We sell and hire out site equipment, and our customers fit ducts, beams and boxed units overhead where there is no power and no room for a truck. We need a hand-cranked material lift with forks that one person can set up and work.

1. Raise 250 kg, centred 350 mm ahead of the forks' heel, to at least 5.5 m.
2. Pick loads up from 100 mm or less above the floor.
3. On a level floor, hold 1.5 times that load at full height without tipping or lasting damage.
4. Need no more than 200 N at each hand, and no more than 150 crank turns from bottom to top.
5. Hold the load wherever the operator lets go, and lower it only while he cranks.
6. For storage, roll upright through a container door 2,280 mm high. Take up no more than 900 mm in width and 1,650 mm in length, forks included.
7. Weigh no more than 200 kg.
8. Travel lying down in a van, and roll on its own wheels once on the bed.
9. The outer feet must accept our customers' bolt-on castors: 143 mm high, four M8 bolts on a 76 x 76 mm square. We supply the lift without them. It must stand plumb with or without them.
10. Live on building sites, with dust, knocks and some rain.
11. We expect 1,500 a year, at a middle price: solid trade equipment, neither the cheapest nor a premium product.

The maker will be a general equipment firm with cutting, forming, machining, welding and painting in house. It buys castings, forgings, extrusions, mouldings, heat treatment, plating and standard parts from outside suppliers.

**Design reasoning**

**What the load does**

I rate the lift at 2,900 N, 360 mm ahead of the carriage's front datum, which leaves a margin over the 250 kg asked for. The weight itself is easy to carry. The hard part is its overhang, which bends the mast, presses on every guide and tries to tip the base. All of this is worst at full height, where the mast also leans.

**Four sections, because of the container door**

Three mast sections would be simpler. Stretched to the full 2,280 mm of the door, with the same overlaps, they bring the forks to only 5.1 m. Four sections of 2,125 mm stand 2,193 mm high with the head plate. Each of the three moving sections rises 1,380 mm.

The sections stack front to back at 60 mm pitch instead of nesting inside each other. Nested tubes would need a different profile for each stage. Stacked, one aluminium extrusion serves the fixed section, the three moving ones and the short carriage. At 1,500 lifts a year that is about 13 km of profile, which pays for a die.

Steel loses on mass. The profile has about 2,850 mm² of metal, so 8.9 m of it weighs some 69 kg in aluminium. Steel with half that metal weighs 100 kg and takes the lift past 200 kg.

**Rollers that carry the overhang**

Each moving stage has four 42 mm acetal rollers in 43 mm channels, so they run with 1 mm of play. On the lowest moving section the load hangs 642 mm ahead of the lifting rope, and the roller pairs are 495 mm apart. That gives 2,900 x 642 / 495 / 2 = 1.9 kN a roller, before the mast's own weight. Pairs 395 mm apart would give 100 mm more stroke a section, but 2.4 kN a roller, and the hardest-pressed ones might keep a slight flat after an overload. The roller bolts screw into solid blocks inside the profile, because its 8 mm flange is too thin to hold them alone. The stops are hollowed to cradle the rollers, so that a hard pull on the rope doesn't dent them.

**One rope through the whole stack**

Separate ropes could raise all the stages together, but the winch rope would then pull four times the load, 11.6 kN. That leaves a factor of only 2 on a 24 kN rope. I use one 5.5 mm rope through eight pulleys instead. The carriage hangs on two parts and goes up first, so the forks reach about 2.1 m before the mast grows. I estimate 5.2 kN in the rope when hoisting near the top, friction included, which leaves a factor of 4.6.

The pulleys measure 108 mm at the rope's centre, 19.6 rope diameters. Seven of them stand askew, so that one side of the rope runs inside the profile and the other between two sections. The first turns further, so that its winch side hangs behind the mast. At 12,000 a year they are moulded in glass-filled nylon round a 6205 bearing.

**A winch that holds by itself**

A worm drive holds its load but wastes more than half the effort. A 20-tooth pinion on a 90-tooth gear wastes little, so holding becomes a separate job. On the drum's top layer, at 48 mm radius, the rope gives 250 N·m. Through 4.5 to 1 and two 190 mm cranks that is 146 N a hand before gear friction, and I estimate 170 N with it.

The pinion sits on an M24 x 3 thread, and the load screws it against two lining discs with a ratchet wheel between them. Per newton of squeeze the thread needs about 2.4 N·mm to tighten, with 0.15 friction. A disc face holds 0.3 x 21 = 6.3 N·mm, so the brake grips. Cranking backward eases it, and a pinned collar stops the pinion after 1 mm.

Rain on the discs would make them slip. A hood of 1.5 mm steel, welded to the right winch cheek, therefore runs between the drum and the ratchet wheel. It slopes to the rear and turns down behind the brake, so that water drips off clear of the discs.

**Forks that turn over**

No single fork position suits both the floor and the ceiling. The fork is therefore a welded frame of 38 x 64 mm tube, held in the carriage by one 16 mm pin, and goes in either way up. Turned down, its tines rest on the floor with their upper faces at 64 mm, and they still reach 5.7 m. Turned up, they reach 6.2 m.

**Legs that fold**

Fixed legs would make the stored lift about 2.0 m long. Mine fold up beside the mast. Each turns on a 12 mm bolt, and a 12 mm quick-release pin 83 mm away locks it.

If the legs took the whole load, each tip would carry 1,450 N at 1,059 mm, or 1.54 kN·m. In 50 x 64 x 3 mm tube that is about 136 MPa, against 355 for S355. The lock pin sees 18 kN and is rated at 68 kN. A castor's middle is 1,154 mm out, which adds 9% to the tube's stress and the pin's force. A second pin position sets the leg level on a 143 mm castor.

**Stabilizers that lock at any height**

The side feet have to meet the floor with or without castors, so fixed holes won't do. A 16 mm brace slides through two hardened plates that tilt and bite it. Their edges are 9 mm apart on a 46 mm arm, so they lock at a friction of 9 / (2 x 46) = 0.10. Grease can take even that away, so the brace has an M16 x 1 thread for the edges to catch. The pitch is fine because the foot moves 623 / 148 = 4.2 times as far as the brace. Pinching the plates frees the brace. The stabilizers go down first and prop the base while the legs swing.

**Rolling, loading and tying down**

Stowed, the lift rolls on two heel wheels and two braked castors. Tipped back, it lands on 250 mm transport wheels and 160 mm loading wheels, with the cranks 42 mm and the head plate 76 mm clear of the bed. Its weight lies almost over the loading wheels, which makes it easy to tip over the edge of a van. I estimate that it lies about 45 mm toward the foot, so when let go the lift should stay on its four wheels. With the loading wheels 90 mm nearer the foot, the head would settle on the bed with an estimated 60 N, and moving them only 60 x 1,320 / 1,776 = 45 mm would just balance it. For the journey, a hook holds the fork pin down.

**Making it**

- **Mast:** sawn, routed and drilled. Windows let in the pulleys and blocks.
- **Base, legs and forks:** stock S355 tube and laser-cut plate, welded in jigs and powder coated. Closed tubes get vents. Laser and press brake suit this volume better than progressive dies.
- **Winch:** alloy steel for shaft and gears, with hobbed teeth, hardened C45 for ratchet and pawl, all zinc plated.
- **Bought:** rope, bearings, bushes, wheels, castors, quick-release pins, warning labels and fasteners.

**Order of assembly**

1. Weld and coat the base, then bolt on its castors.
2. Fit the mast sections and the carriage with their pulleys and rollers, slide the stages together and close them with their stops.
3. Shim and bolt the mast to the base, and add the hold-down.
4. Fit the stabilizers. Their braces drop in from above, so the winch has to wait.
5. Fit the winch and reeve the rope.
6. Add wheels, struts, handle, cranks, forks, legs and warning labels, then proof load.

**Check against the brief**

1. Load and height: height met, 5.7 m with forks down and 6.2 m up, against 5.5 m. The load is to be tested.
2. Low pick-up: met, 64 mm against 100 mm.
3. 1.5 times the load: missed so far. I estimate a lean of at most 390 mm at the head under full rated load, which leaves the load about 225 mm inside the leg tips. At 1.5 times 250 kg, or 3,679 N, the lean grows in proportion to about 495 mm and leaves about 120 mm, so by estimate the lift doesn't tip. At 1.5 times my own 2,900 N I estimate at most 206 of 240 MPa in the mast and up to 330 of 355 in the steelwork. Weld ends may yield locally, which would be lasting damage. They need reinforcing, and which ends, and with what, has to be worked out. The rollers then carry 2.8 kN each from the load, where pairs 395 mm apart would put 3.5 kN on them. Whether that spares them a slight flat, and the metal round their bolts from yielding, is to be tested.
4. Effort: to be tested, estimated at 170 N a hand. Turns met: 7,200 mm of rope at 41 mm mean radius is 28 drum turns, or about 126 crank turns of the 150 allowed. Whether one person can set the lift up is to be tested.
5. Holding: to be tested, also in rain. The discs must stay dry. The hood shields them from above and behind, but it is open toward the gear.
6. Storage: met. It is 2,193 mm high, 765 mm wide and 1,475 mm long, against 2,280, 900 and 1,650 mm. With the castor pedals turned outward it is about 890 mm wide.
7. Mass: estimated at 181 kg, to be weighed. That leaves 19 kg for the reinforced weld ends, the catches and the stronger hook. Much of it is stiffness in mast and base.
8. Van: not shown yet. On its four wheels it lies and rolls clear of the bed. With the weight 45 mm to the foot's side of the loading wheels, the transport wheels 808 mm away carry only 1,776 x 45 / 808 = 99 N, and the catches will shift that balance. It has to be worked out with them, and the loading wheels moved toward the head if it fails. The effort of loading is to be tested.
9. Castors: met. The feet have holes for M8 bolts at 76 x 76 mm. In the second leg position the tip plate lies 157 - 14 = 143 mm above the floor, and in the first its bare lip touches the floor. The sliding braces suit both.
10. Site use: coatings are chosen for it, but the winch is not sealed. To be tested.
11. Volume: the processes suit it. Price not costed, which has to be done before release.

The lift has some limits:

- The rating holds only with legs and stabilizers down. Stowed, about 0.7 kN at the forks' load centre tips the lift forward. As on other hand-cranked lifts, a warning forbids loading until all four are down. It is a printed label on each side of the carriage.
- On bare feet it can't be rolled with the legs down.
- Grease on a brace spoils its lock by friction, and leaves the thread to hold. The tilted plates dip only about 0.06 mm into it before they bite, so whether it holds greased is to be tested.
- There is no safety brake between the sections if the rope fails. Each moving stage needs a catch that springs out when the rope slackens, to be worked out within 200 kg. Until then this need is missed.
- The hold-down takes about 100 N on each crank, and hard cranking would bend it. This stays open until the hook is made strong enough for 200 N a hand.

**What comes next**

1. Work out the reinforced weld ends, the catches between the sections and the stronger hook; the model that follows has none of them, and leaves out the warning labels.
2. Test the lift under load, the brake also in rain and the braces greased, and make the tests left open above. All of this holds up release.

design.py (build123d, millimetres) builds the pieces and their assembly, and ends with product, the parts list, where each made piece names the folder of its shop programs. Part 1 of 3:

FILE: design.py
"""Hand-cranked material lift, stowed: four mast sections, a carriage with forks, folding legs and stabilizers."""
from math import acos, asin, atan2, cos, degrees, hypot, pi, radians, sin, sqrt, tan

from build123d import *


# Mast profile: x across, y to the rear; the lips reach from FACE_Y to LIP
PITCH, WIDTH, SIDE, FACE_Y, LIP, MOUTH = 60, 184, 6, -3, 7, 140
TRACK_X, TRACK_Y, TRACK_T, WEB_Y, WEB, RIB_X, RIB, CORNER = 62, 50, 5, 56, 4, 16, 3, 1
BOX_W, FLANGE, FLANGE_Y, BACK_Y, BACK = 136, 8, 102, 85, 3  # rope box and roller flanges
FLANGE_BEVEL = 3  # clears the rim of the first pulley
BOX_Y, INSIDE = (WEB_Y + WEB + BACK_Y) / 2, BOX_W - 2 * FLANGE
# Sections and carriage: z up from their feet
FOOT_Z, LENGTH, NOTCH, CUT_R = 62, 2125, 55, 5
CARRIAGE_Z, CARRIAGE_L = 420, 426
LOW_PULLEY_Z, TOP_PULLEY_Z, WINDOW_W, WINDOW_Z = 166, 2004, 118, 1922
FOOT_HOLES, FOOT_HOLE = [(x, z) for x in (-36, 36) for z in (12, 52)], 8
SLOT, SLOT_SIZE, PORT, PORT_SIZE = (38, 289), (18, 48), (-37, 92), 34
BACK_WINDOW_H, LEAD_WINDOW_X, LEAD_WINDOW_W = 148, 22, 74
# Rollers, their blocks and stops
STROKE, ROLLER_Z, CARRIAGE_ROLLER_Z, BASE_BLOCK_Z, WINCH_BLOCK_Z = 1380, (50, 545), (50, 395), (50, 460), (940, 1230)
ROLLER_D, ROLLER_W, ROLLER_Y = 42, 17, PITCH + (LIP + TRACK_Y) / 2
STUD_D, STUD_L, STUD_HEAD_D, STUD_HEAD_H, STUD_THREAD, STUD_KEY, STUD_SOCKET = 18, 12.5, 26, 4, 28, 8, 6
BLOCK, BLOCK_SLOT_H, BLOCK_THREAD, STOP, CRADLE = (20, 30, INSIDE - 0.5), 42, 26, (15, 42, 26), 7
STUD_RECESS = ROLLER_W - STUD_L + 0.75
STOP_Z = (ROLLER_Z[0] - (ROLLER_D + STOP[2]) / 2, ROLLER_Z[1] + STROKE + (ROLLER_D + STOP[2]) / 2)
# Pulleys stand askew, so that one side lies in the rope box and the other between two sections
ROPE, PULLEY_D, PULLEY_W, PULLEY_PITCH_R, GROOVE_W, SKEW, PULLEY_RIBS = 5.5, 116, 14, 54, 9.5, 16, 18
LEAD_SKEW, LEAD_CHEEK_W = 60, 44  # the first pulley turns further, to stand out behind the mast over the middle of the drum
BEARING_BORE, BEARING_D, BEARING_W, BEARING_SPLIT = 25, 52, 15, 33.6  # 6205
SLEEVE_D, SLEEVE_T, GUARD_T, GUARD_R, GUARD_W, HUB_LIP = 32, 2, 2, 60, 20, (2.5, 1.2)
MOUNT_BAR, MOUNT_TOP, MOUNT_STEP, MOUNT_HOLES = (50, 30), 50, 62, 74
MOUNT_DEPTH, MOUNT_FOOT, MOUNT_BACK = BEARING_W / 2 + SLEEVE_T + GUARD_T, TOP_PULLEY_Z - WINDOW_Z, BACK_Y - BOX_Y
# Mast head
TIE_T, TIE_H, TIE_GAP, TIE_BOLT_Y = 6, 46, 0.4, 13  # the anchor's bolt stands plumb over the carriage's rope
ANCHOR_W, ANCHOR_H, THIMBLE_D, THIMBLE_GROOVE, THIMBLE_RIM = 46, 54, 30, (24, 6.5), 3
THIMBLE_L, TIE_Z, EYE_L, FERRULE_L = ANCHOR_W - SIDE - TIE_GAP - TIE_T, LENGTH - TIE_H / 2, 85, 28
HEAD_PLATE = (250, 176, 6)
# Forks
RATED, LOAD_CENTRE = 2900, 360  # newtons, and their distance from the heel
TUBE_WALL, TUBE_CORNER, PLATE_T = 3, 1.5, 6  # a tube's corner radius, in walls
FORK_TUBE, FORK_W, FORK_L, FORK_Y, FORK_HOLE_AT = (38, 64), 580, 623, 14, 57
FORK_PLATE_W, FORK_PLATE_T, FORK_RIB_T, FORK_DROP, FORK_PIN_D, FORK_PIN_Y, FORK_PIN_DROPS = 176, 4, 12, 234, 16, 25, (36, 198)
FORK_PIN_ENDS, FORK_PIN_HOLES = (-118, 105), (-WIDTH / 2 - 2.5, WIDTH / 2 + 3)  # the long end stands out for the hold-down
CARRIAGE_PIN_Z = (CARRIAGE_L - FORK_PIN_DROPS[0], FORK_PIN_DROPS[1])  # the second hole is for forks turned down
# Base; its tubes and those of legs and forks are inch stock, rounded
BASE_Z, BASE_H, CROSS_Y, CROSS_W, LEG_X, SIDE_TUBE_W, SIDE_TUBE_Y = 170, 64, 284, 100, 330, 57, 185
CROSS_L, SIDE_TUBE_L = 2 * (LEG_X - PLATE_T) - SIDE_TUBE_W, CROSS_Y + CROSS_W - SIDE_TUBE_Y
CROSS_WALL = 5  # the cross tube carries the mast's moment to the legs
SHIM_T, SHIM_W = 1.5, 30  # picked to fill the gap between mast and cheek
MAST_CHEEK_X, MAST_CHEEK_Y, REAR_X, REAR_TUBE_Y, SPLAY = BOX_W / 2 + SHIM_T + PLATE_T, (242, 358), 222, 320, 33
REAR_TUBE_L, BOLT_Y = (REAR_X - MAST_CHEEK_X) / sin(radians(SPLAY)), 3 * PITCH + ROLLER_Y
# Plate castors with 76 x 76 (3 x 3 in) holes for M8: 143 high under legs and stabilizers, whose plates are bare
CASTOR_PLATE, CASTOR_HOLES, LEG_CASTOR_H = 100, 76, 143
CASTOR_AT, CASTOR_WHEEL, CASTOR_TRAIL, CASTOR_T, CASTOR_RACE = (320, 590, 165), (125, 37, 10, 22, 44), 38, 3, (64, 11)  # the braked rear pair
CASTOR_AXLE, PEDAL_AT, PEDAL_TIP, PEDAL_SWING = (-CASTOR_TRAIL, CASTOR_WHEEL[0] / 2 - CASTOR_AT[2]), (-63, -35), (-122, -47), 36
WHEEL, WHEEL_X, AXLE_Y, AXLE_Z = (250, 60, 25, 51, 68), 135, 700, 152  # clear of the floor until the lift is tipped back
AXLE_PIN_X = REAR_X + PLATE_T + 3
STRUT_D, STRUT_WALL, STRUT_FLAT, STRUT_END, STRUT_RUN, STRUT_R, STRUT_DRAIN = 22, 2.5, 44, 17, 115, 66, 75
STRUT_TOP, STRUT_FOOT = (385, 1000), (590, 260)
# Legs: z along the leg from its pivot
LEG_TUBE, LEG_PIVOT, LEG_LEAN, LEG_SWING = (50, 64), (15, 157), 6, 90.3
LEG_SLEEVE, SLEEVE_L, SLEEVE_HOLE = (18, 12.2), SIDE_TUBE_W - 1.5, 18.2  # the sleeves stand proud and keep the tube off the cheeks
LEG_PINS = ((14, -82), (-14, -82))  # the first holds the leg upright or down on its bare plate, the second level on a castor
LEG_HEEL, LEG_STEP_Z, LEG_TIP, TIP_W, TIP_Z, TIP_LIP = 101, 1056, 1190, 105, 1212, 28
LEG_STEP = LEG_CASTOR_H + PLATE_T - LEG_PIVOT[1] + LEG_TUBE[1] / 2
HEEL_WHEEL, HEEL_W, HEEL_T, STOP_ROD_D = (50, 26, 8, 16, 33), 40, 3, 12
HEEL_AXLE = (LEG_PIVOT[1] - HEEL_WHEEL[0] / 2) / cos(radians(LEG_LEAN))
LEG_PIN_D, LEG_PIN_L, BALL_AT, BALL_D, BALL_OUT = 12, 92.5, 82.5, 5, 0.9
CHEEKS_W, PIVOT_L, PIVOT_THREAD = SIDE_TUBE_W + 2 * PLATE_T, 100, 30
# Stabilizers: x outward and z up from the pivot
STAB_PIVOT, STAB_TURN, STAB_SWING, STAB_TUBE, STAB_L, STAB_HEEL = (180, 338, 250), 30, 104, 45, 655, 44  # the swing has 20 mm to spare for a floor that falls away
POST_Z, POST_L, SOLE_Z = STAB_L - FORK_TUBE[1] / 2, 86, STAB_L + PLATE_T - CASTOR_PLATE / 2
BRACE_D, BRACE_X, BRACE_Z, BRACE_END, BRACE_LUG_T, LATCH_Z = 16, -56, 165, 16, 4, 305
# Latches: a frame round the brace that swivels between a lug and a bar; y to the rear and z up from its axis
LATCH_W, LATCH_TOP, LATCH_LOW, LATCH_FACE_Y, LATCH_FACE_W, LATCH_GAP, LATCH_BAR_H, LATCH_SCREW = 40, 32, -94, 20, 62, 2, 40, (12, 16)
# The hardened plates bite the brace with the edges of their holes
JAW_T, JAW_W, JAW_L, JAW_HOLE, JAW_TILT, JAW_TAIL, JAW_Y, JAW_Z, JAW_GAP, JAW_PLAY = 8, 44, 120, 16.5, 3.35, 16, -46, -51, 22, (1.5, 12)
JAW_HOLE_Y, LATCH_SPRING = -JAW_Y - 0.15, (21, 1.4, 26.1)
# Hold-down hook
HOOK_T, HOOK_W, HOOK_TOE, HOOK_NECK, HOOK_BUSH_D, HOOK_BUSH_L = 8, 31, (28, 28, 8), 20, 36, 28  # toe: reach, depth, rise to its tip
HOOK_PIN = (BOLT_Y + PITCH - FORK_PIN_Y, CARRIAGE_Z + CARRIAGE_PIN_Z[0] - FOOT_Z - BASE_BLOCK_Z[1])  # the fork pin, ahead of the pivot and above it
WAVE_WASHER, HOOK_WASHER = (21, 36, 1.6, 4.5), (13, 37, 3)  # DIN 137 B at its working height, and ISO 7093
# Winch behind the mast: z of its round pieces is x of the lift
WINCH_T, SHAFT_AT, MODULE, PINION_TEETH, GEAR_TEETH, BACKLASH = 5, (375, 1184), 2, 20, 90, 0.4
DRUM_AT, WINCH_X = (SHAFT_AT[0], SHAFT_AT[1] + MODULE * (PINION_TEETH + GEAR_TEETH) / 2), BOX_W / 2 + WINCH_T
DRUM_D, DRUM_X, DRUM_END, DRUM_SPIGOT, DRUM_FLANGE_D, GEAR_T = 60, (-30, 25), 64.5, 40, 132, 12
DRUM_BUSH, SHAFT_BUSH, TURNS_LEFT = (16, 22, 16, 28, 3), (18, 24, 18, 30, 3), 8  # bore, outside, length, flange of sintered bushes
CLAMP, CLAMP_R, CLAMP_HOLES, CLAMP_GROOVE = (16, 32, 8), 50, 18, 4
SHAFT_D, SHAFT_X, JOURNAL_D, BRAKE_PITCH, SHAFT_SQUARE, SHAFT_END, NUT_THREAD = 24, 64.6, 17.96, 3, 13, 129, 16.8
PINION_X, PINION_NECK, BRAKE_D, BRAKE_T, DISC_T, HUB_D, HUB_L = (-44, -30, -5.5), 33, 60, 6, 3, 40, 14
COLLAR_X = PINION_X[0] - 1  # the collar ends the pinion's unscrewing
COLLAR_L = SHAFT_X + COLLAR_X
RATCHET_X = PINION_X[2] + BRAKE_T + DISC_T
PRESSURE_X = RATCHET_X + PLATE_T + DISC_T
RATCHET_D, RATCHET_ROOT, RATCHET_TEETH, PAWL_AT, PAWL_ROD = 76, 66, 16, (42, -41), (14, 18)
PAWL_SEAT, PAWL_SPRING, SPRING_BAR, SPRING_POCKET = (16, -49), (10, 0.9, 24), 16, 6
SPRING_BAR_AT = (SHAFT_AT[0] + PAWL_SEAT[0], SHAFT_AT[1] + PAWL_SEAT[1] - PAWL_SPRING[2] + SPRING_POCKET - SPRING_BAR / 2)
PAWL_ROD_AT = (SHAFT_AT[0] + PAWL_AT[0], SHAFT_AT[1] + PAWL_AT[1])
COVER_T, COVER_R, COVER_DEEP, COVER_LOW, COVER_SCREWS = 2, 100, 44, -136, [(42, -90), (42, 16)]
HOOD_T, HOOD_X, HOOD = 1.5, -26, [(-85, 45.5), (58, 37.5), (58, -22)]  # over the brake; y and z from its shaft
CRANK_X, CRANK_R, CRANK_OFFSET, CRANK_W, CRANK_T, CRANK_ANGLE, GRIP_D, GRIP_L, GRIP_STUD = 102, 190, 43, 32, 8, 41, 30, 105, 22
LOADING_WHEEL, HANDLE_AT, HANDLE_L, HANDLE_WALL, HANDLE_PIN_X = (160, 40, 20, 43, 58), (590, 960), 500, 3, (65, 140.5)  # lying down, the lift's weight falls between these wheels and the transport wheels
# ISO fasteners: across flats, head height, lock nut heights, washer bore, outside and thickness
HEX = {5: (8, 3.5), 8: (13, 5.3, 6.8, 9.2, 8.4, 16, 1.6), 10: (16, 6.4, 8.4, 11.4, 10.5, 20, 2), 12: (18, 7.5, 10.8, 14.4, 13, 24, 2.5), 20: (30, 12.5, 18, 22, 21, 37, 3)}
UP, DOWN, SIDES = (Align.CENTER, Align.CENTER, Align.MIN), (Align.CENTER, Align.CENTER, Align.MAX), (1, -1)


def polar(r, angle, about=(0, 0)):
    return about[0] + r * cos(radians(angle)), about[1] + r * sin(radians(angle))


def frame(origin, z_dir, x_dir=None):
    return Location(Plane(origin=origin, x_dir=x_dir, z_dir=z_dir))


def across(x, yz=(0, 0), side=1):
    """A place whose z points along x of the lift, to that side."""
    return frame((x, *yz), (side, 0, 0), (0, 1, 0))


LEG_STOP = polar((LEG_TUBE[1] + STOP_ROD_D + 0.4) / 2 / cos(radians(LEG_SWING / 2)), LEG_LEAN + LEG_SWING / 2, LEG_PIVOT)
STAB_STOP = polar((STAB_TUBE + STOP_ROD_D) / 2 / cos(radians(STAB_SWING / 2)), -STAB_SWING / 2)
SOLE_EDGE = (SOLE_Z + CASTOR_PLATE / 2, STAB_TUBE / 2 + POST_L + PLATE_T)
STAB_DOWN = degrees(asin(STAB_PIVOT[2] / hypot(*SOLE_EDGE)) + atan2(*SOLE_EDGE))  # on a level floor
BRACE_OUT = (Vector(BRACE_X, BRACE_Z).rotate(Axis.Z, -STAB_SWING) - Vector(BRACE_X, LATCH_Z)).length
BRACE_PIN_Z = round(BRACE_OUT + LATCH_TOP + 4)
LATCH_AT = Pos(STAB_PIVOT) * Rot(0, 0, -STAB_TURN) * Pos(BRACE_X, 0, LATCH_Z)
LATCH_LUG_Y = JAW_Y - 1.5 * PLATE_T - LATCH_GAP
LATCH_WING = (LATCH_AT * Pos(0, LATCH_FACE_Y + 1.5 * PLATE_T + LATCH_GAP)).position
LATCH_KNEE = (MAST_CHEEK_X + PLATE_T, LATCH_WING.Y + (LATCH_WING.X - MAST_CHEEK_X - PLATE_T) * tan(radians(STAB_TURN)))
LATCH_LUG_L = ((LATCH_AT * Pos(0, LATCH_LUG_Y)).position.X - MAST_CHEEK_X) / cos(radians(STAB_TURN))
HOOK_SWING = 90 + degrees(atan2(HOOK_PIN[1], HOOK_PIN[0]) - asin((HOOK_W + FORK_PIN_D) / 2 / hypot(*HOOK_PIN)))
STRUT_SPAN = hypot(STRUT_FOOT[0] - STRUT_TOP[0], STRUT_FOOT[1] - STRUT_TOP[1])
STRUT_OFFSET = REAR_X + PLATE_T - WINCH_X
AXLE = Pos(0, -PITCH / 4) * Rot(0, 0, -SKEW) * Rot(90, 0, 0)  # a pulley's place, from the middle of the rope box
LEAD_AXLE = AXLE * Pos(PULLEY_PITCH_R, 0) * Rot(0, SKEW - LEAD_SKEW, 0) * Pos(-PULLEY_PITCH_R, 0)  # turned about the rope that falls from it


def plate(outline, t, radius, holes=()):
    """A flat plate with round corners, and holes given as (place, diameter)."""
    with BuildPart() as part:
        with BuildSketch() as sketch:
            Polygon(*outline, align=None)
            fillet(sketch.vertices(), radius)
            for at, d in holes:
                with Locations(at):
                    Circle(d / 2, mode=Mode.SUBTRACT)
        extrude(amount=t, dir=(0, 0, 1))
    return part.part


def strip(middle, t, width, radius=None):
    """A bent strip along its middle line, as wide as width along z."""
    with BuildPart() as part:
        with BuildSketch():
            with BuildLine():
                FilletPolyline(*middle, radius=(radius or 1.25 * t) + t / 2)
            trace(line_width=t)
        extrude(amount=width / 2, both=True)
    return part.part


def box_tube(size, start, end, mitres=(0, 0), holes=(), wall=TUBE_WALL):
    """Stock tube along z with mitred ends, and cross holes given as (z, diameter)."""
    with BuildPart() as part:
        with BuildSketch(Plane.XY.offset(start - size[1])):
            RectangleRounded(*size, TUBE_CORNER * wall)
            offset(amount=-wall, mode=Mode.SUBTRACT)
        extrude(amount=end - start + 2 * size[1])
        split(bisect_by=Plane((0, 0, start), z_dir=(-tan(radians(mitres[0])), 0, 1)))
        split(bisect_by=Plane((0, 0, end), z_dir=(tan(radians(mitres[1])), 0, -1)))
        for z, d in holes:
            with Locations(across(0, (0, z))):
                Cylinder(d / 2, 2 * size[0], mode=Mode.SUBTRACT)
    return part.part


def turned(steps, bore=0):
    """A round piece along z from steps (diameter, from, to)."""
    with BuildPart() as part:
        for d, z0, z1 in steps:
            with Locations((0, 0, z0)):
                Cylinder(d / 2, z1 - z0, align=UP)
        if bore:
            Hole(bore / 2)
    return part.part


def gear(teeth):
    """Outline of an involute spur gear, 20 degrees."""
    pitch, angle = MODULE * teeth / 2, radians(20)
    base, root, tip = pitch * cos(angle), pitch - 1.25 * MODULE, pitch + MODULE
    half = lambda r: degrees((pi * MODULE - BACKLASH) / 4 / pitch + tan(angle) - angle - tan(a := acos(min(base / r, 1))) + a)
    radii = [root + (tip - root) * k / 5 for k in range(6)]
    with BuildSketch() as sketch:
        with BuildLine():
            for k in range(teeth):
                at = 360 * k / teeth
                rise, fall = ([polar(r, at + way * half(r)) for r in radii] for way in (-1, 1))
                Spline(*rise)
                Line(rise[-1], fall[-1])
                Spline(*fall)
                Line(fall[0], polar(root, at + 360 / teeth - half(root)))
        make_face()
    return sketch.sketch


# Mast
HALF_PROFILE = [(RIB_X - RIB / 2, WEB_Y), (RIB_X - RIB / 2, WEB_Y - RIB), (RIB_X + RIB / 2, WEB_Y - RIB), (RIB_X + RIB / 2, WEB_Y), (TRACK_X, WEB_Y),
                (TRACK_X, TRACK_Y), (WIDTH / 2 - SIDE, TRACK_Y), (WIDTH / 2 - SIDE, LIP), (MOUTH / 2, LIP), (MOUTH / 2, FACE_Y), (WIDTH / 2, FACE_Y),
                (WIDTH / 2, TRACK_Y + TRACK_T), (BOX_W / 2, TRACK_Y + TRACK_T), (BOX_W / 2, FLANGE_Y),
                (INSIDE / 2 + FLANGE_BEVEL, FLANGE_Y), (INSIDE / 2, FLANGE_Y - FLANGE_BEVEL), (INSIDE / 2, BACK_Y + BACK)]
PROFILE = HALF_PROFILE + [(-x, y) for x, y in reversed(HALF_PROFILE)]
ROPE_BOX = [(s * INSIDE / 2, y) for s, y in ((1, WEB_Y + WEB), (1, BACK_Y), (-1, BACK_Y), (-1, WEB_Y + WEB))]


def mast_features(kind):
    """Length; windows (x, z, width, height, radius, from y, to y); holes in web and back (x, z, y, d); holes in the sides (x, y, z, d, countersink)."""
    web, back = (WEB_Y - RIB - 1, WEB_Y + WEB + 2), (BACK_Y - 2, FLANGE_Y)
    blocks = {"section": ROLLER_Z, "rear": BASE_BLOCK_Z + WINCH_BLOCK_Z, "carriage": CARRIAGE_ROLLER_Z}[kind]
    windows = [(0, z, INSIDE, BLOCK_SLOT_H, CUT_R, *back) for z in blocks]
    holes, sides = [], [(BOX_W / 2, ROLLER_Y, z, 12.5, 0) for z in blocks]
    over = LENGTH + 2 * CUT_R
    if kind == "rear":
        windows += [(LEAD_WINDOW_X, (WINDOW_Z + over) / 2, LEAD_WINDOW_W, over - WINDOW_Z, CUT_R, *back)]
    else:
        windows += [(0, LOW_PULLEY_Z + MOUNT_FOOT - BACK_WINDOW_H / 2, WINDOW_W, BACK_WINDOW_H, CUT_R, *back)]
        holes += [(0, LOW_PULLEY_Z + s * MOUNT_HOLES / 2, WEB_Y, 9) for s in SIDES]
    if kind == "carriage":
        windows += [(*PORT, PORT_SIZE, PORT_SIZE, CUT_R, *web)]
        return CARRIAGE_L, windows, holes, sides + [(WIDTH / 2, FORK_PIN_Y, z, FORK_PIN_D + 0.2, 0) for z in CARRIAGE_PIN_Z]
    windows += [(0, (WINDOW_Z + over) / 2, WINDOW_W, over - WINDOW_Z, CUT_R, *web), (*SLOT, *SLOT_SIZE, SLOT_SIZE[0] / 2 - 1, *web),
                (0, over - NOTCH / 2 - CUT_R, WIDTH - 2 * SIDE, NOTCH + 2 * CUT_R, CUT_R, FACE_Y - 1, LIP + 2)]
    holes += [(x, z, WEB_Y, FOOT_HOLE) for x, z in FOOT_HOLES] + [(0, TOP_PULLEY_Z + s * MOUNT_HOLES / 2, BACK_Y, 9) for s in SIDES if kind == "section"]
    sides += [(WIDTH / 2, ROLLER_Y - PITCH, z, 8.5, 18) for z in STOP_Z] + [(WIDTH / 2, TIE_BOLT_Y, TIE_Z, 11, 0)]
    return LENGTH, windows, holes, sides

def make_mast_section(kind="section"):
    length, windows, holes, sides = mast_features(kind)
    with BuildPart() as part:
        with BuildSketch() as profile:
            Polygon(*PROFILE, align=None)
            Polygon(*ROPE_BOX, align=None, mode=Mode.SUBTRACT)
            fillet(profile.vertices(), CORNER)
        extrude(amount=length, dir=(0, 0, 1))
        for x, z, w, h, r, y0, y1 in windows:
            with BuildSketch(Plane.XZ.offset(-y1)), Locations((x, z)):
                RectangleRounded(w, h, r)
            extrude(amount=y1 - y0, mode=Mode.SUBTRACT)
        for x, z, y, d in holes:
            with Locations(frame((x, y, z), (0, 1, 0))):
                Cylinder(d / 2, WEB, align=UP, mode=Mode.SUBTRACT)
        for x, y, z, d, sink in sides:
            with Locations(*[across(s * x, (y, z), s) for s in SIDES]):
                Cylinder(d / 2, max(SIDE, FLANGE), align=DOWN, mode=Mode.SUBTRACT)
                if sink:
                    Cone(0, sink / 2, sink / 2, align=DOWN, mode=Mode.SUBTRACT)
    return part.part


def make_rear_section():
    return make_mast_section("rear")


def make_carriage():
    return make_mast_section("carriage")


def make_reinforcing_block():
    with BuildPart() as part:
        Box(*BLOCK)
        with Locations(*[frame((0, 0, s * BLOCK[2] / 2), (0, 0, s)) for s in SIDES]):
            Hole(6, BLOCK_THREAD)
            Hole(5.1, BLOCK_THREAD + 6)
    return part.part

def make_roller():
    with BuildPart() as part:
        Cylinder(ROLLER_D / 2, ROLLER_W, align=UP)
        chamfer(part.edges().filter_by(GeomType.CIRCLE), 1)
        with Locations((0, 0, ROLLER_W)):
            CounterBoreHole(STUD_D / 2 + 0.1, STUD_HEAD_D / 2 + 0.5, STUD_RECESS)
    return part.part


def make_roller_bolt():
    with BuildPart() as part:
        add(turned([(12, -STUD_THREAD, 0), (STUD_D, 0, STUD_L), (STUD_HEAD_D, STUD_L, STUD_L + STUD_HEAD_H)]))
        with BuildSketch(Plane.XY.offset(STUD_L + STUD_HEAD_H)):
            RegularPolygon(STUD_KEY / 2, 6, major_radius=False)
        extrude(amount=-STUD_SOCKET, mode=Mode.SUBTRACT)
    return part.part


def make_stop():  # it cradles the roller, so that the rope's pull doesn't dent it
    t, width, height = STOP
    with BuildPart() as part:
        with BuildSketch() as sketch:
            with Locations((0, CRADLE / 2)):
                Rectangle(width, height + CRADLE)
            with Locations((0, (height + ROLLER_D + 1) / 2)):
                Circle((ROLLER_D + 1) / 2, mode=Mode.SUBTRACT)
            fillet(sketch.vertices(), 1.5)
            Circle(4, mode=Mode.SUBTRACT)
        extrude(amount=t / 2, both=True)
    return part.part


def make_pulley():  # moulded round its bearing, with a lip over each face; the ribs begin at this wide hub
    r, w, seat, web = PULLEY_D / 2, PULLEY_W / 2, BEARING_D / 2, 2
    root, hub, lip, face, draft = PULLEY_PITCH_R - ROPE / 2, seat + 3.5, seat - HUB_LIP[0], BEARING_W / 2 + HUB_LIP[1], 0.15
    half = [(root + 2.2, 3), (r, GROOVE_W / 2), (r, w), (root + 1, w), (root - 5, web), (hub + draft, web), (hub, face), (lip, face), (lip, BEARING_W / 2), (seat, BEARING_W / 2)]
    with BuildPart() as part:
        with BuildSketch(Plane.XZ) as section:
            with BuildLine():
                Polyline(*half, *[(x, -z) for x, z in reversed(half)])
                ThreePointArc(half[0], (root, 0), (half[0][0], -half[0][1]))
            make_face()
            fillet(section.vertices().filter_by(lambda corner: abs(abs(corner.Y) - web) < 0.01), 1.5)
        revolve(axis=Axis.Z)
        with BuildSketch(Plane.YZ.offset(hub - 1)) as rib:
            Polygon((1.2, 0), (1, w - 2), (-1, w - 2), (-1.2, 0), (-1, 2 - w), (1, 2 - w), align=None)
        rib = extrude(amount=root - hub + 0.5, mode=Mode.PRIVATE)
        with PolarLocations(0, PULLEY_RIBS):
            add(rib)
    return part.part


def make_pulley_sleeve():  # two of them clamp a bearing's inner ring
    return turned([(SLEEVE_D, -BEARING_W / 2 - SLEEVE_T, -BEARING_W / 2), (BEARING_BORE, -BEARING_W / 2, -0.3)], 12.2)


def make_rope_guard():
    z = GUARD_T / 2 - MOUNT_DEPTH
    arm = strip([(0, z), (GUARD_R + GUARD_T / 2, z), (GUARD_R + GUARD_T / 2, PULLEY_W / 2)], GUARD_T, GUARD_W).rotate(Axis.X, 90)
    with BuildPart() as part:
        with Locations((0, 0, z)):
            Cylinder(GUARD_W - 2, GUARD_T)
        with PolarLocations(0, 2, 45, 180):
            add(arm)
        Hole(6.5)
    return part.part


def make_pulley_mount():  # its foot bears on the edge of the window, in line with the rope's pull
    with BuildPart() as part:
        with Locations((0, MOUNT_BACK - MOUNT_BAR[1] / 2, -MOUNT_FOOT)):
            Box(*MOUNT_BAR, MOUNT_FOOT + MOUNT_TOP, align=UP)
        with Locations(AXLE * Pos(0, -MOUNT_STEP, -MOUNT_DEPTH)):
            Box(2 * MOUNT_BAR[0], 2 * MOUNT_FOOT, MOUNT_BAR[1], align=(Align.CENTER, Align.MIN, Align.MIN), mode=Mode.SUBTRACT)
        with Locations(AXLE):
            Hole(6)
        with Locations(*[frame((0, 0, s * MOUNT_HOLES / 2), (0, 1, 0)) for s in SIDES]):
            Hole(4)
    return part.part


def make_lead_cheek():  # two of them hang from the head plate, and the first pulley's bolt draws them shut
    w, top = LEAD_CHEEK_W / 2, LENGTH - TOP_PULLEY_Z
    return plate([(-w, -w), (w, -w), (w, top), (-w, top)], PLATE_T, 3, [((0, 0), 12.3)])


def make_top_tie():
    x, y = (WIDTH - TIE_T) / 2 - SIDE - TIE_GAP, TRACK_Y - TIE_T / 2
    with BuildPart() as part:
        add(strip([(-x, 0), (-x, y), (x, y), (x, 0)], TIE_T, TIE_H))
        with Locations(across(0, (TIE_BOLT_Y, 0))):
            Hole(5.5)
    return part.part


def make_rope_anchor():
    x0, x1, y = -TIE_T / 2, ANCHOR_W + TIE_T / 2, -2.5 * TIE_T
    with BuildPart() as part:
        add(strip([(x0, TRACK_Y - TIE_T), (x0, y), (x1, y), (x1, TRACK_Y - TIE_T)], TIE_T, ANCHOR_H))
        with Locations(across(0, (TIE_BOLT_Y, 0))):
            Hole(5.5)
    return part.part


def make_rope_thimble():
    z = THIMBLE_RIM + THIMBLE_GROOVE[1]
    return turned([(THIMBLE_D, 0, THIMBLE_RIM), (THIMBLE_GROOVE[0], THIMBLE_RIM, z), (THIMBLE_D, z, THIMBLE_L)], 10.5)


def make_head_plate():
    w, deep, t = HEAD_PLATE
    half = [(MOUTH / 2 + 10, TRACK_Y - TIE_T / 2), (MOUTH / 2 + 10, 2), (w / 2, 2), (w / 2, deep)]
    return plate(half + [(-x, y) for x, y in reversed(half)], t, 16)


# Forks
def make_crossbar():
    x = (FORK_W - FORK_TUBE[0]) / 2
    return box_tube(FORK_TUBE, -x, x, (-45, 45))


def make_tine():
    length = FORK_L - FORK_TUBE[0] / 2
    return box_tube(FORK_TUBE, 0, length, (-45, 0), holes=[(length - FORK_HOLE_AT, 13)])


def make_fork_plate():
    half = [(MOUTH / 2 - 1, -FORK_DROP), (MOUTH / 2 - 1, 1), (FORK_PLATE_W / 2, 1), (FORK_PLATE_W / 2, FORK_TUBE[1])]
    return plate(half + [(-x, y) for x, y in reversed(half)], FORK_PLATE_T, 0.5)


def make_fork_rib():
    front, back, heel, top = FORK_Y - FORK_TUBE[0] / 2, FORK_Y + FORK_TUBE[0] / 2, TRACK_Y - 0.3, FORK_TUBE[1] - TUBE_CORNER * TUBE_WALL
    outline = [(front, -FORK_DROP), (heel, -FORK_DROP), (heel, 2), (PITCH, 22), (PITCH - 15, top), (back, top), (back, 0), (front, 0)]
    return plate(outline, FORK_RIB_T, 4, [((FORK_PIN_Y, -drop), FORK_PIN_D + 0.3) for drop in FORK_PIN_DROPS])


# Base
def make_cross_tube():
    with BuildPart() as part:
        add(box_tube((CROSS_W, BASE_H), -CROSS_L / 2, CROSS_L / 2, wall=CROSS_WALL))
        with Locations(frame((0, -BASE_H / 2, 0), (0, -1, 0))):
            Hole(3, CROSS_WALL)  # vent
    return part.part


def make_side_tube():
    return box_tube((SIDE_TUBE_W, SIDE_TUBE_W), 0, SIDE_TUBE_L)


def make_rear_tube():
    with BuildPart() as part:
        add(box_tube(FORK_TUBE, 0, REAR_TUBE_L, (SPLAY - 90, SPLAY - 90)))
        with Locations(across(-FORK_TUBE[0] / 2, (0, REAR_TUBE_L / 2), -1)):
            Hole(3, TUBE_WALL)  # vent
    return part.part


def make_leg_cheek():  # the inner one closes the end of the cross tube, which is welded to it all round
    back = CROSS_Y + CROSS_W + PLATE_T
    outline = [(-12, 58), (44, 58), (80, 94), (back, 94), (back, BASE_Z), (140, BASE_Z), (66, 218), (26, 218), (-12, 176)]
    locks = [(LEG_PINS[0], LEG_LEAN), (LEG_PINS[0], LEG_LEAN + LEG_SWING), (LEG_PINS[1], 90)]
    pins = [(Vector(LEG_PIVOT) + Vector(pin).rotate(Axis.Z, angle), 12.3) for pin, angle in locks]
    return plate(outline, PLATE_T, 12, [(LEG_PIVOT, 12.3), (LEG_STOP, STOP_ROD_D + 0.2), *pins])


def make_stop_rod():
    return turned([(STOP_ROD_D, -CHEEKS_W / 2, CHEEKS_W / 2)])


def make_mast_cheek():
    (front, back), seat = MAST_CHEEK_Y, LATCH_KNEE[1] - PLATE_T / 2
    low, top = FOOT_Z + BASE_BLOCK_Z[0] - 22, LATCH_WING.Z + LATCH_BAR_H / 2 + 5
    outline = [(front, low), (CROSS_Y, low), (CROSS_Y, BASE_Z), (back, BASE_Z), (back, top - 150), (seat, top - 55), (seat, top), (front, top)]
    return plate(outline, PLATE_T, 3, [((BOLT_Y, FOOT_Z + z), 13) for z in BASE_BLOCK_Z])


def make_mast_shim():
    w, (low, top) = SHIM_W / 2, BASE_BLOCK_Z
    return plate([(-w, low - w), (w, low - w), (w, top + w), (-w, top + w)], SHIM_T, 5, [((0, z), 14) for z in BASE_BLOCK_Z])


def make_rear_plate():  # its lower edge clears the castor's pedal
    top, low, back = STRUT_FOOT[1] + STRUT_END, AXLE_Z - 28, AXLE_Y + 28
    outline = [(502, 158), (AXLE_Y - 50, 158), (AXLE_Y - 16, low), (back, low), (back, AXLE_Z + 20), (618, top), (566, top), (502, 244)]
    return plate(outline, PLATE_T, 10, [((AXLE_Y, AXLE_Z), WHEEL[2] + 0.3), (STRUT_FOOT, 11)])


def make_castor_plate(t=PLATE_T):
    with BuildPart() as part:
        with BuildSketch():
            RectangleRounded(CASTOR_PLATE, CASTOR_PLATE, 5)
            with GridLocations(CASTOR_HOLES, CASTOR_HOLES, 2, 2):
                Circle(4.5, mode=Mode.SUBTRACT)
        extrude(amount=t)
    return part.part


def pinned_rod(steps, bore, pins):
    with BuildPart() as part:
        add(turned(steps, bore))
        for z, hole in pins:
            with Locations(across(0, (0, z))):
                Hole(hole / 2)
    return part.part


def make_fork_pin():
    return pinned_rod([(FORK_PIN_D, *FORK_PIN_ENDS)], 0, zip(FORK_PIN_HOLES, (4.5, 5)))


def make_axle():
    return pinned_rod([(WHEEL[2], -AXLE_PIN_X - 10, AXLE_PIN_X + 10)], 0, [(s * AXLE_PIN_X, 5) for s in SIDES])


SPACER, OUTER_SPACER_L, INNER_SPACER_L = (30, 2), REAR_X - WHEEL_X - WHEEL[4] / 2 - 0.5, 2 * WHEEL_X - WHEEL[4] - 1


def make_outer_spacer():
    return turned([(SPACER[0], 0, OUTER_SPACER_L)], SPACER[0] - 2 * SPACER[1])


def make_inner_spacer():
    return turned([(SPACER[0], 0, INNER_SPACER_L)], SPACER[0] - 2 * SPACER[1])


def make_strut():
    r, wall, far = STRUT_D / 2, STRUT_WALL, STRUT_SPAN
    wide, flat = pi * (STRUT_D - wall) / 2 + wall, STRUT_FLAT - STRUT_END
    round_at = flat + 1.2 * STRUT_D
    with BuildPart() as end:  # pressed flat
        with BuildSketch(Plane.XY.offset(flat)):
            RectangleRounded(2 * wall, wide, wall - 0.05)
        extrude(amount=-STRUT_FLAT)
        for thin, mode in ((0, Mode.ADD), (wall, Mode.SUBTRACT)):
            with BuildSketch(Plane.XY.offset(flat)):
                SlotOverall(wide - 2 * thin, 2 * wall - 1.98 * thin, rotation=90)
            with BuildSketch(Plane.XY.offset(round_at)):
                SlotOverall(STRUT_D - 2 * thin + 0.02, STRUT_D - 2 * thin, rotation=90)
            loft(mode=mode)
        with Locations(across(0)):
            Hole(5.5)
    with BuildPart() as part:
        with BuildLine(Plane.XZ):
            FilletPolyline((0, round_at), (0, STRUT_RUN), (STRUT_OFFSET, far - STRUT_RUN), (STRUT_OFFSET, far - round_at), radius=STRUT_R)
        with BuildSketch(Plane.XY.offset(round_at)):
            Circle(r)
            Circle(r - wall, mode=Mode.SUBTRACT)
        sweep()
        with Locations(Location(), Pos(STRUT_OFFSET, 0, far) * Rot(180, 0, 0)):
            add(end.part)
        with Locations(across(0, (0, STRUT_DRAIN)), across(STRUT_OFFSET, (0, far - STRUT_DRAIN))):
            Cylinder(2, 2 * STRUT_D, mode=Mode.SUBTRACT)  # drains
    return part.part


# Legs
def make_leg():
    with BuildPart() as part:
        add(box_tube(LEG_TUBE, -LEG_HEEL, LEG_TIP))
        with Locations(*[across(0, at) for at in ((0, 0), *LEG_PINS)]):
            Hole(SLEEVE_HOLE / 2)
        with Locations((0, -LEG_TUBE[1] / 2, LEG_STEP_Z)):
            Box(2 * LEG_TUBE[0], 2 * LEG_STEP, LEG_TIP, align=UP, mode=Mode.SUBTRACT)  # seat of the tip plate
    return part.part


def make_leg_sleeve():
    return turned([(LEG_SLEEVE[0], -SLEEVE_L / 2, SLEEVE_L / 2)], LEG_SLEEVE[1])


def make_tip_plate():
    y, knee = LEG_STEP - (LEG_TUBE[1] + PLATE_T) / 2, LEG_STEP_Z + TIP_LIP + 3
    with BuildPart() as part:
        add(strip([(y - TIP_LIP, knee - TIP_LIP), (y, knee), (y, TIP_Z)], PLATE_T, TIP_W))
        fillet(part.edges().filter_by(lambda edge: abs(edge.length - PLATE_T) < 0.01), 5)
        with Locations(across(y, (TIP_Z - 20 - CASTOR_HOLES / 2, 0))), GridLocations(CASTOR_HOLES, CASTOR_HOLES, 2, 2):
            Hole(4.5)
    return part.part


def make_heel_fork():
    x, reach = (HEEL_W - HEEL_T) / 2, HEEL_AXLE - LEG_HEEL
    with BuildPart() as part:
        add(strip([(-x, -reach - 13), (-x, -HEEL_T / 2), (x, -HEEL_T / 2), (x, -reach - 13)], HEEL_T, LEG_TUBE[1]))
        fillet(part.edges().filter_by(Axis.X).group_by(Axis.Y)[0], 20)
        with Locations(across(0, (-reach, 0))):
            Hole(HEEL_WHEEL[2] / 2 + 0.1)
    return part.part


# Stabilizers
def make_stabilizer():
    return box_tube((STAB_TUBE, STAB_TUBE), -STAB_HEEL, STAB_L, holes=[(0, SLEEVE_HOLE)])


def make_post():  # it carries a castor plate, on a stabilizer or at the rear
    with BuildPart() as part:
        add(box_tube(FORK_TUBE, 0, POST_L))
        with Locations(frame((0, -FORK_TUBE[1] / 2, POST_L / 2), (0, -1, 0))):
            Hole(3, TUBE_WALL)  # vent
    return part.part


def make_stabilizer_lug():
    low = BASE_Z - STAB_PIVOT[2]
    return plate([(-22, low), (45, low), (45, -18), (14, 20), (-22, 20)], PLATE_T, 5, [((0, 0), 12.3), (STAB_STOP, STOP_ROD_D + 0.2)])


def make_brace_lug():
    x = -STAB_TUBE / 2
    return plate([(x, -28), (x, 28), (BRACE_X - 14, 14), (BRACE_X - 14, -14)], BRACE_LUG_T, 4, [((BRACE_X, 0), 8.2)])


def make_brace():
    return pinned_rod([(BRACE_D, -BRACE_END, BRACE_PIN_Z + BRACE_END)], 0, [(0, 8.2), (BRACE_PIN_Z, 5)])


def make_latch_bar():
    tip, (x, y) = polar(LATCH_BAR_H / 2, -STAB_TURN, (LATCH_WING.X, LATCH_WING.Y)), LATCH_KNEE
    with BuildPart() as part:
        add(strip([(-tip[0], tip[1]), (-x, y), (x, y), tip], PLATE_T, LATCH_BAR_H))
        fillet(part.edges().filter_by(lambda edge: abs(edge.length - PLATE_T) < 0.01), LATCH_BAR_H / 2 - 1)
        with Locations(*[frame((s * LATCH_WING.X, LATCH_WING.Y, 0), (*polar(1, 90 - s * STAB_TURN), 0)) for s in SIDES]):
            Cylinder(LATCH_SCREW[0] / 2 + 0.15, 2 * PLATE_T, mode=Mode.SUBTRACT)
    return part.part


def make_latch_lug():  # flat bar along z, mitred to the mast cheek
    with BuildPart() as part:
        with Locations((0, 0, LATCH_BAR_H / 2)):
            Box(PLATE_T, LATCH_BAR_H, 2 * LATCH_BAR_H, align=DOWN)
        split(bisect_by=Plane((0, 0, -LATCH_LUG_L), z_dir=(-tan(radians(STAB_TURN)), 0, 1)))
        with Locations(across(0)):
            Hole(LATCH_SCREW[0] / 2 + 0.15)
    return part.part


def jaw_slots(width, play):
    """The openings for both latch plates, with play outward, or inward if negative."""
    with BuildSketch() as sketch, Locations((0, JAW_Z)), GridLocations(0, JAW_GAP + JAW_T + play, 1, 2):
        RectangleRounded(width + 1.5, JAW_T + abs(play), 0.5)
    return sketch.sketch


def make_latch_housing():
    y, top, low = JAW_Y - PLATE_T / 2, LATCH_TOP - PLATE_T / 2, LATCH_LOW + PLATE_T / 2
    with BuildPart() as part:
        add(strip([(-top, LATCH_FACE_Y), (-top, y), (-low, y), (-low, LATCH_FACE_Y)], PLATE_T, LATCH_W).rotate(Axis.Y, 90))
        Hole(BRACE_D / 2 + 0.3)
        with BuildSketch(Plane.XZ):
            Circle(LATCH_SCREW[0] / 2 + 0.15)
            add(jaw_slots(JAW_TAIL, -JAW_PLAY[0]))
        extrude(amount=PLATE_T - JAW_Y, mode=Mode.SUBTRACT)
    return part.part

def make_latch_face():  # it closes the housing; the web between its windows stops the pinched plates square to the brace
    half = [(LATCH_FACE_W / 2, LATCH_LOW), (LATCH_FACE_W / 2, 0), (LATCH_W / 2 + 3, LATCH_TOP)]
    with BuildPart() as part:
        add(plate(half + [(-x, y) for x, y in reversed(half)], PLATE_T, 3, [((0, 0), LATCH_SCREW[0] + 0.3)]))
        with BuildSketch():
            add(jaw_slots(JAW_W, JAW_PLAY[1]))
        extrude(amount=PLATE_T, mode=Mode.SUBTRACT)
    return part.part


def make_latch_plate():  # it rocks on the edge of its slot, at y = 0
    half = [(JAW_TAIL / 2, -PLATE_T - 1), (JAW_TAIL / 2, 0.5), (JAW_W / 2, 0.5), (JAW_W / 2, 76), (12, JAW_L)]
    return plate(half + [(-x, y) for x, y in reversed(half)], JAW_T, 0.5, [((0, JAW_HOLE_Y), JAW_HOLE)])


def make_latch_spring():
    d, wire, length = LATCH_SPRING
    return turned([(d, 0, length)], d - 2 * wire)


def make_hold_down():  # swung up under the fork pin, which draws into the rising toe as the carriage is cranked up
    w, eye, (reach, depth, rise) = HOOK_W / 2, HOOK_NECK + 2, HOOK_TOE
    tip = -round(sqrt((hypot(*HOOK_PIN) + FORK_PIN_D / 2 + 1) ** 2 - (w + reach) ** 2))
    low = tip - rise - depth
    outline = [(eye, eye), (eye, -eye), (w, -2 * eye), (w, low), (-w - 10, low), (-w - reach, tip - 15), (-w - reach, tip), (-w, tip - rise), (-w, -2 * eye), (-eye, -eye), (-eye, eye)]
    return plate(outline, HOOK_T, 5, [((0, 0), HOOK_NECK + 0.5)])

def make_hold_down_bush():
    return turned([(HOOK_BUSH_D, 0, HOOK_BUSH_L), (HOOK_NECK, HOOK_BUSH_L, HOOK_BUSH_L + HOOK_T + WAVE_WASHER[3])], 12.2)


# Winch
def make_winch_cheek():
    low, top, (y, z), back = STRUT_TOP[1] - 18, DRUM_AT[1] + 34, HANDLE_AT, PAWL_ROD_AT[0] + 17
    outline = [(MAST_CHEEK_Y[0], low), (STRUT_TOP[0] + 34, low), (y - 16, z - 26), (y + 26, z - 26), (y + 26, z + 16), (back, 1060), (back, top), (MAST_CHEEK_Y[0], top)]
    holes = [((BOLT_Y, FOOT_Z + z), 13) for z in WINCH_BLOCK_Z] + [((DRUM_AT[0] + u, DRUM_AT[1] + v), 5) for u, v in COVER_SCREWS]
    holes += [(STRUT_TOP, 11), (HANDLE_AT, LOADING_WHEEL[2] + 0.3), (SHAFT_AT, SHAFT_BUSH[1]), (DRUM_AT, 10.2), (PAWL_ROD_AT, 8.2), (SPRING_BAR_AT, 8.2)]
    return plate(outline, WINCH_T, 14, holes)


def make_gear_cover():
    r, z, half = COVER_R + COVER_T / 2, COVER_T / 2, 0.36 * COVER_R
    corners = [polar((COVER_R - 2 * COVER_T) / cos(pi / 8), 45 * k + 22.5) for k in range(3)]
    flange = lambda width: strip([(0.8 * r, z), (r, z), (r, COVER_DEEP)], COVER_T, width).rotate(Axis.X, 90)
    top, rear = flange(2 * half), flange(half - COVER_LOW - 4)
    with BuildPart() as part:
        add(plate([*corners, (corners[-1][0], 30), (24, 30), (24, COVER_LOW), (corners[0][0], COVER_LOW)], COVER_T, 3, [(at, 5.5) for at in COVER_SCREWS]))
        with PolarLocations(0, 2, 45, 90):
            add(top)
        with Locations((0, (half + COVER_LOW + 4) / 2)):
            add(rear)
    return part.part


def make_brake_hood():  # it runs between the drum and the ratchet wheel, and sheds rain to the rear
    return strip(HOOD, HOOD_T, BOX_W / 2 - HOOD_X)


def make_drum_core():
    return turned([(DRUM_SPIGOT, -DRUM_END, DRUM_END), (DRUM_D, *DRUM_X)], DRUM_BUSH[1])


def make_drum_gear():
    with BuildPart() as part:
        with BuildSketch():
            add(gear(GEAR_TEETH))
            Circle(DRUM_SPIGOT / 2 + 0.1, mode=Mode.SUBTRACT)
        extrude(amount=GEAR_T)
    return part.part


ROPE_HOLE = polar((DRUM_D + ROPE) / 2 + 2, -40)


def make_drum_flange():
    with BuildPart() as part:
        add(turned([(DRUM_FLANGE_D, 0, PLATE_T)], DRUM_SPIGOT + 0.2))
        with Locations((CLAMP_R, 0)), GridLocations(CLAMP_HOLES, 0, 2, 1):
            Hole(3)
        with Locations(ROPE_HOLE):
            Hole(4)
    return part.part


def make_rope_clamp():
    with BuildPart() as part:
        Box(CLAMP[1], CLAMP[0], CLAMP[2], align=UP)
        Box(ROPE, CLAMP[0], CLAMP_GROOVE, align=UP, mode=Mode.SUBTRACT)
        with GridLocations(CLAMP_HOLES, 0, 2, 1):
            Hole(3.3)
    return part.part


def make_drum_spindle():
    return turned([(DRUM_BUSH[0] - 0.05, -BOX_W / 2, BOX_W / 2)], 10.2)


CRANK_SEAT, BRAKE_PIN_X = CRANK_X + CRANK_T - 0.5, (PRESSURE_X + BRAKE_T + HUB_L / 2, COLLAR_X - COLLAR_L / 2)


def make_winch_shaft():  # the brake's thread runs on under the first disc, so that the pinion follows the discs as they wear
    with BuildPart() as part:
        add(turned([(12, -SHAFT_END, SHAFT_END), (JOURNAL_D, -CRANK_SEAT, CRANK_SEAT), (SHAFT_D, COLLAR_X, SHAFT_X)]))
        with Locations(*[(0, 0, s * (CRANK_X + CRANK_SEAT) / 2) for s in SIDES]), PolarLocations((SHAFT_SQUARE + JOURNAL_D) / 2, 4):
            Box(JOURNAL_D, JOURNAL_D, CRANK_SEAT - CRANK_X, mode=Mode.SUBTRACT)
        with Locations(*[across(0, (0, x)) for x in BRAKE_PIN_X]):
            Hole(3)
    return part.part


def make_pinion():  # it screws along the shaft and so closes the brake
    with BuildPart() as part:
        with BuildSketch(Plane.XY.offset(PINION_X[0])):
            add(gear(PINION_TEETH))
        extrude(amount=PINION_X[1] - PINION_X[0])
        add(turned([(PINION_NECK, *PINION_X[1:]), (BRAKE_D, PINION_X[2], PINION_X[2] + BRAKE_T)]))
        Hole(SHAFT_D / 2)
    return part.part


def make_friction_disc():
    return turned([(BRAKE_D, 0, DISC_T)], SHAFT_D + 0.5)


def make_ratchet_wheel():
    with BuildPart() as part:
        with BuildSketch() as sketch:
            Polygon(*[polar(d / 2, 360 * k / RATCHET_TEETH) for k in range(RATCHET_TEETH) for d in (RATCHET_D, RATCHET_ROOT)], align=None)
            fillet(sketch.vertices(), 0.5)
            Circle(SHAFT_D / 2 + 0.15, mode=Mode.SUBTRACT)
        extrude(amount=PLATE_T)
    return part.part


def make_pressure_plate():
    with BuildPart() as part:
        add(turned([(BRAKE_D, 0, BRAKE_T), (HUB_D, BRAKE_T, BRAKE_T + HUB_L)], SHAFT_D + 0.05))
        with Locations(across(0, (0, BRAKE_T + HUB_L / 2))):
            Hole(3)
    return part.part


def make_brake_collar():
    return pinned_rod([(HUB_D, -COLLAR_L / 2, COLLAR_L / 2)], SHAFT_BUSH[0], [(0, 6)])


def make_pawl():
    (x, y), (seat_x, seat_y), root = PAWL_AT, PAWL_SEAT, -RATCHET_ROOT / 2
    outline = [(0.2, root + 0.1), (0.2, root - 7), (8, seat_y), (seat_x - 2.5, seat_y), (seat_x - 2.5, seat_y - 5), (seat_x + 2.5, seat_y - 5), (seat_x + 2.5, seat_y),
               (x, seat_y), (x, y + 8), (14, root - 4.5)]
    with BuildPart() as part:
        add(plate(outline, PLATE_T, 0.5))
        with Locations(PAWL_AT):
            Cylinder(PAWL_ROD[0], PLATE_T, align=UP)
            Hole(PAWL_ROD[0] / 2 + 0.15)
    return part.part


def make_pawl_spring():
    d, wire, length = PAWL_SPRING
    return turned([(d, 0, length)], d - 2 * wire)


CLIP_X, CLIP_T, TIE_THREAD = RATCHET_X + PLATE_T + 0.3, 1.3, 16


def tapped_ends(bar):
    with BuildPart() as part:
        add(bar)
        with Locations(*[frame((0, 0, s * BOX_W / 2), (0, 0, s)) for s in SIDES]):
            Hole(4, TIE_THREAD)
            Hole(3.4, TIE_THREAD + 4)
    return part.part


def make_pawl_rod():
    return tapped_ends(turned([(PAWL_ROD[1], -BOX_W / 2, RATCHET_X - 0.3), (PAWL_ROD[0], -BOX_W / 2, CLIP_X), (12, CLIP_X, CLIP_X + CLIP_T + 0.05),
                               (PAWL_ROD[0], CLIP_X + CLIP_T + 0.05, BOX_W / 2)]))


def make_spring_bar():
    with BuildPart() as part:
        Box(SPRING_BAR, SPRING_BAR, BOX_W)
        with Locations(frame((0, SPRING_BAR / 2, RATCHET_X + PLATE_T / 2), (0, 1, 0))):
            Hole(PAWL_SPRING[0] / 2 + 0.5, SPRING_POCKET)
    return tapped_ends(part.part)


def make_crank():
    near, far = CRANK_T / 2, CRANK_T / 2 + CRANK_OFFSET
    with BuildPart() as part:
        add(strip([(-CRANK_W / 2 - 3, near), (40, near), (CRANK_R - 45, far), (CRANK_R + CRANK_W / 2 + 1, far)], CRANK_T, CRANK_W).rotate(Axis.X, 90))
        ends = part.edges().filter_by(Axis.Z).group_by(Axis.X)
        fillet(ends[0] + ends[-1], 12)
        with BuildSketch():
            RectangleRounded(SHAFT_SQUARE + 0.25, SHAFT_SQUARE + 0.25, 0.5)
            with Locations((CRANK_R, 0)):
                Circle(5.25)
        extrude(amount=2 * far, mode=Mode.SUBTRACT)
    return part.part


def make_handle_bar():
    d = LOADING_WHEEL[2]
    return pinned_rod([(d, -HANDLE_L / 2, HANDLE_L / 2)], d - 2 * HANDLE_WALL, [(s * x, 5) for s in SIDES for x in HANDLE_PIN_X])


# Bought parts
def make_bolt(d, length):
    with BuildPart() as part:
        with BuildSketch():
            RegularPolygon(HEX[d][0] / 2, 6, major_radius=False)
        extrude(amount=HEX[d][1])
        Cylinder(d / 2, length, align=DOWN)
    return part.part


def make_lock_nut(d):
    flats, _, height, top = HEX[d][:4]
    with BuildPart() as part:
        with BuildSketch():
            RegularPolygon(flats / 2, 6, major_radius=False)
        extrude(amount=height)
        Cylinder(0.45 * flats, top, align=UP)
        Hole(d / 2)
    return part.part


def make_washer(d):
    return turned([(HEX[d][5], 0, HEX[d][6])], HEX[d][4])


def make_socket_screw(d, length, sunk=False):
    top = 0 if sunk else 0.55 * d
    with BuildPart() as part:
        Cylinder(d / 2, length, align=DOWN)
        if sunk:
            Cone(d / 2, 1.12 * d, 0.62 * d, align=DOWN)
        else:
            Cylinder(0.875 * d, top, align=UP)
            fillet(part.edges().sort_by(Axis.Z)[-1], 0.45 * d)
        with BuildSketch(Plane.XY.offset(top)):
            RegularPolygon(0.31 * d, 6, major_radius=False)
        extrude(amount=-0.35 * d, mode=Mode.SUBTRACT)
    return part.part


def make_shoulder_screw(d, length):
    with BuildPart() as part:
        add(turned([(1.5 * d, 0, 8), (d, -length, 0), (d - 2, -length - 16, -length)]))
        with BuildSketch(Plane.XY.offset(8)):
            RegularPolygon(d / 4, 6, major_radius=False)
        extrude(amount=-5, mode=Mode.SUBTRACT)
    return part.part


def make_wave_washer(bore, d, t, height):
    wave = (height - t) / 2
    rims = [Edge.make_spline([(*polar(size / 2, a), wave + wave * cos(radians(3 * a))) for a in range(0, 360, 10)], periodic=True) for size in (bore, d)]
    with BuildPart() as part:
        extrude(Face.make_surface_from_curves(*rims), amount=t, dir=(0, 0, 1))
    return part.part


def make_rivet(d, grip):
    with BuildPart() as part:
        add(turned([(1.75 * d, 0, 0.6 * d), (d, -grip, 0), (1.75 * d, -grip - 0.6 * d, -grip)]))
        ends = part.edges().filter_by(GeomType.CIRCLE).sort_by(Axis.Z)
        fillet([ends[0], ends[-1]], 0.55 * d)
    return part.part


def make_bush(bore, d, length, flange, t):
    return turned([(d, t - length, 0), (flange, 0, t)], bore)


def make_spring_pin(d, length):
    return turned([(d, -length / 2, length / 2)], 0.6 * d)
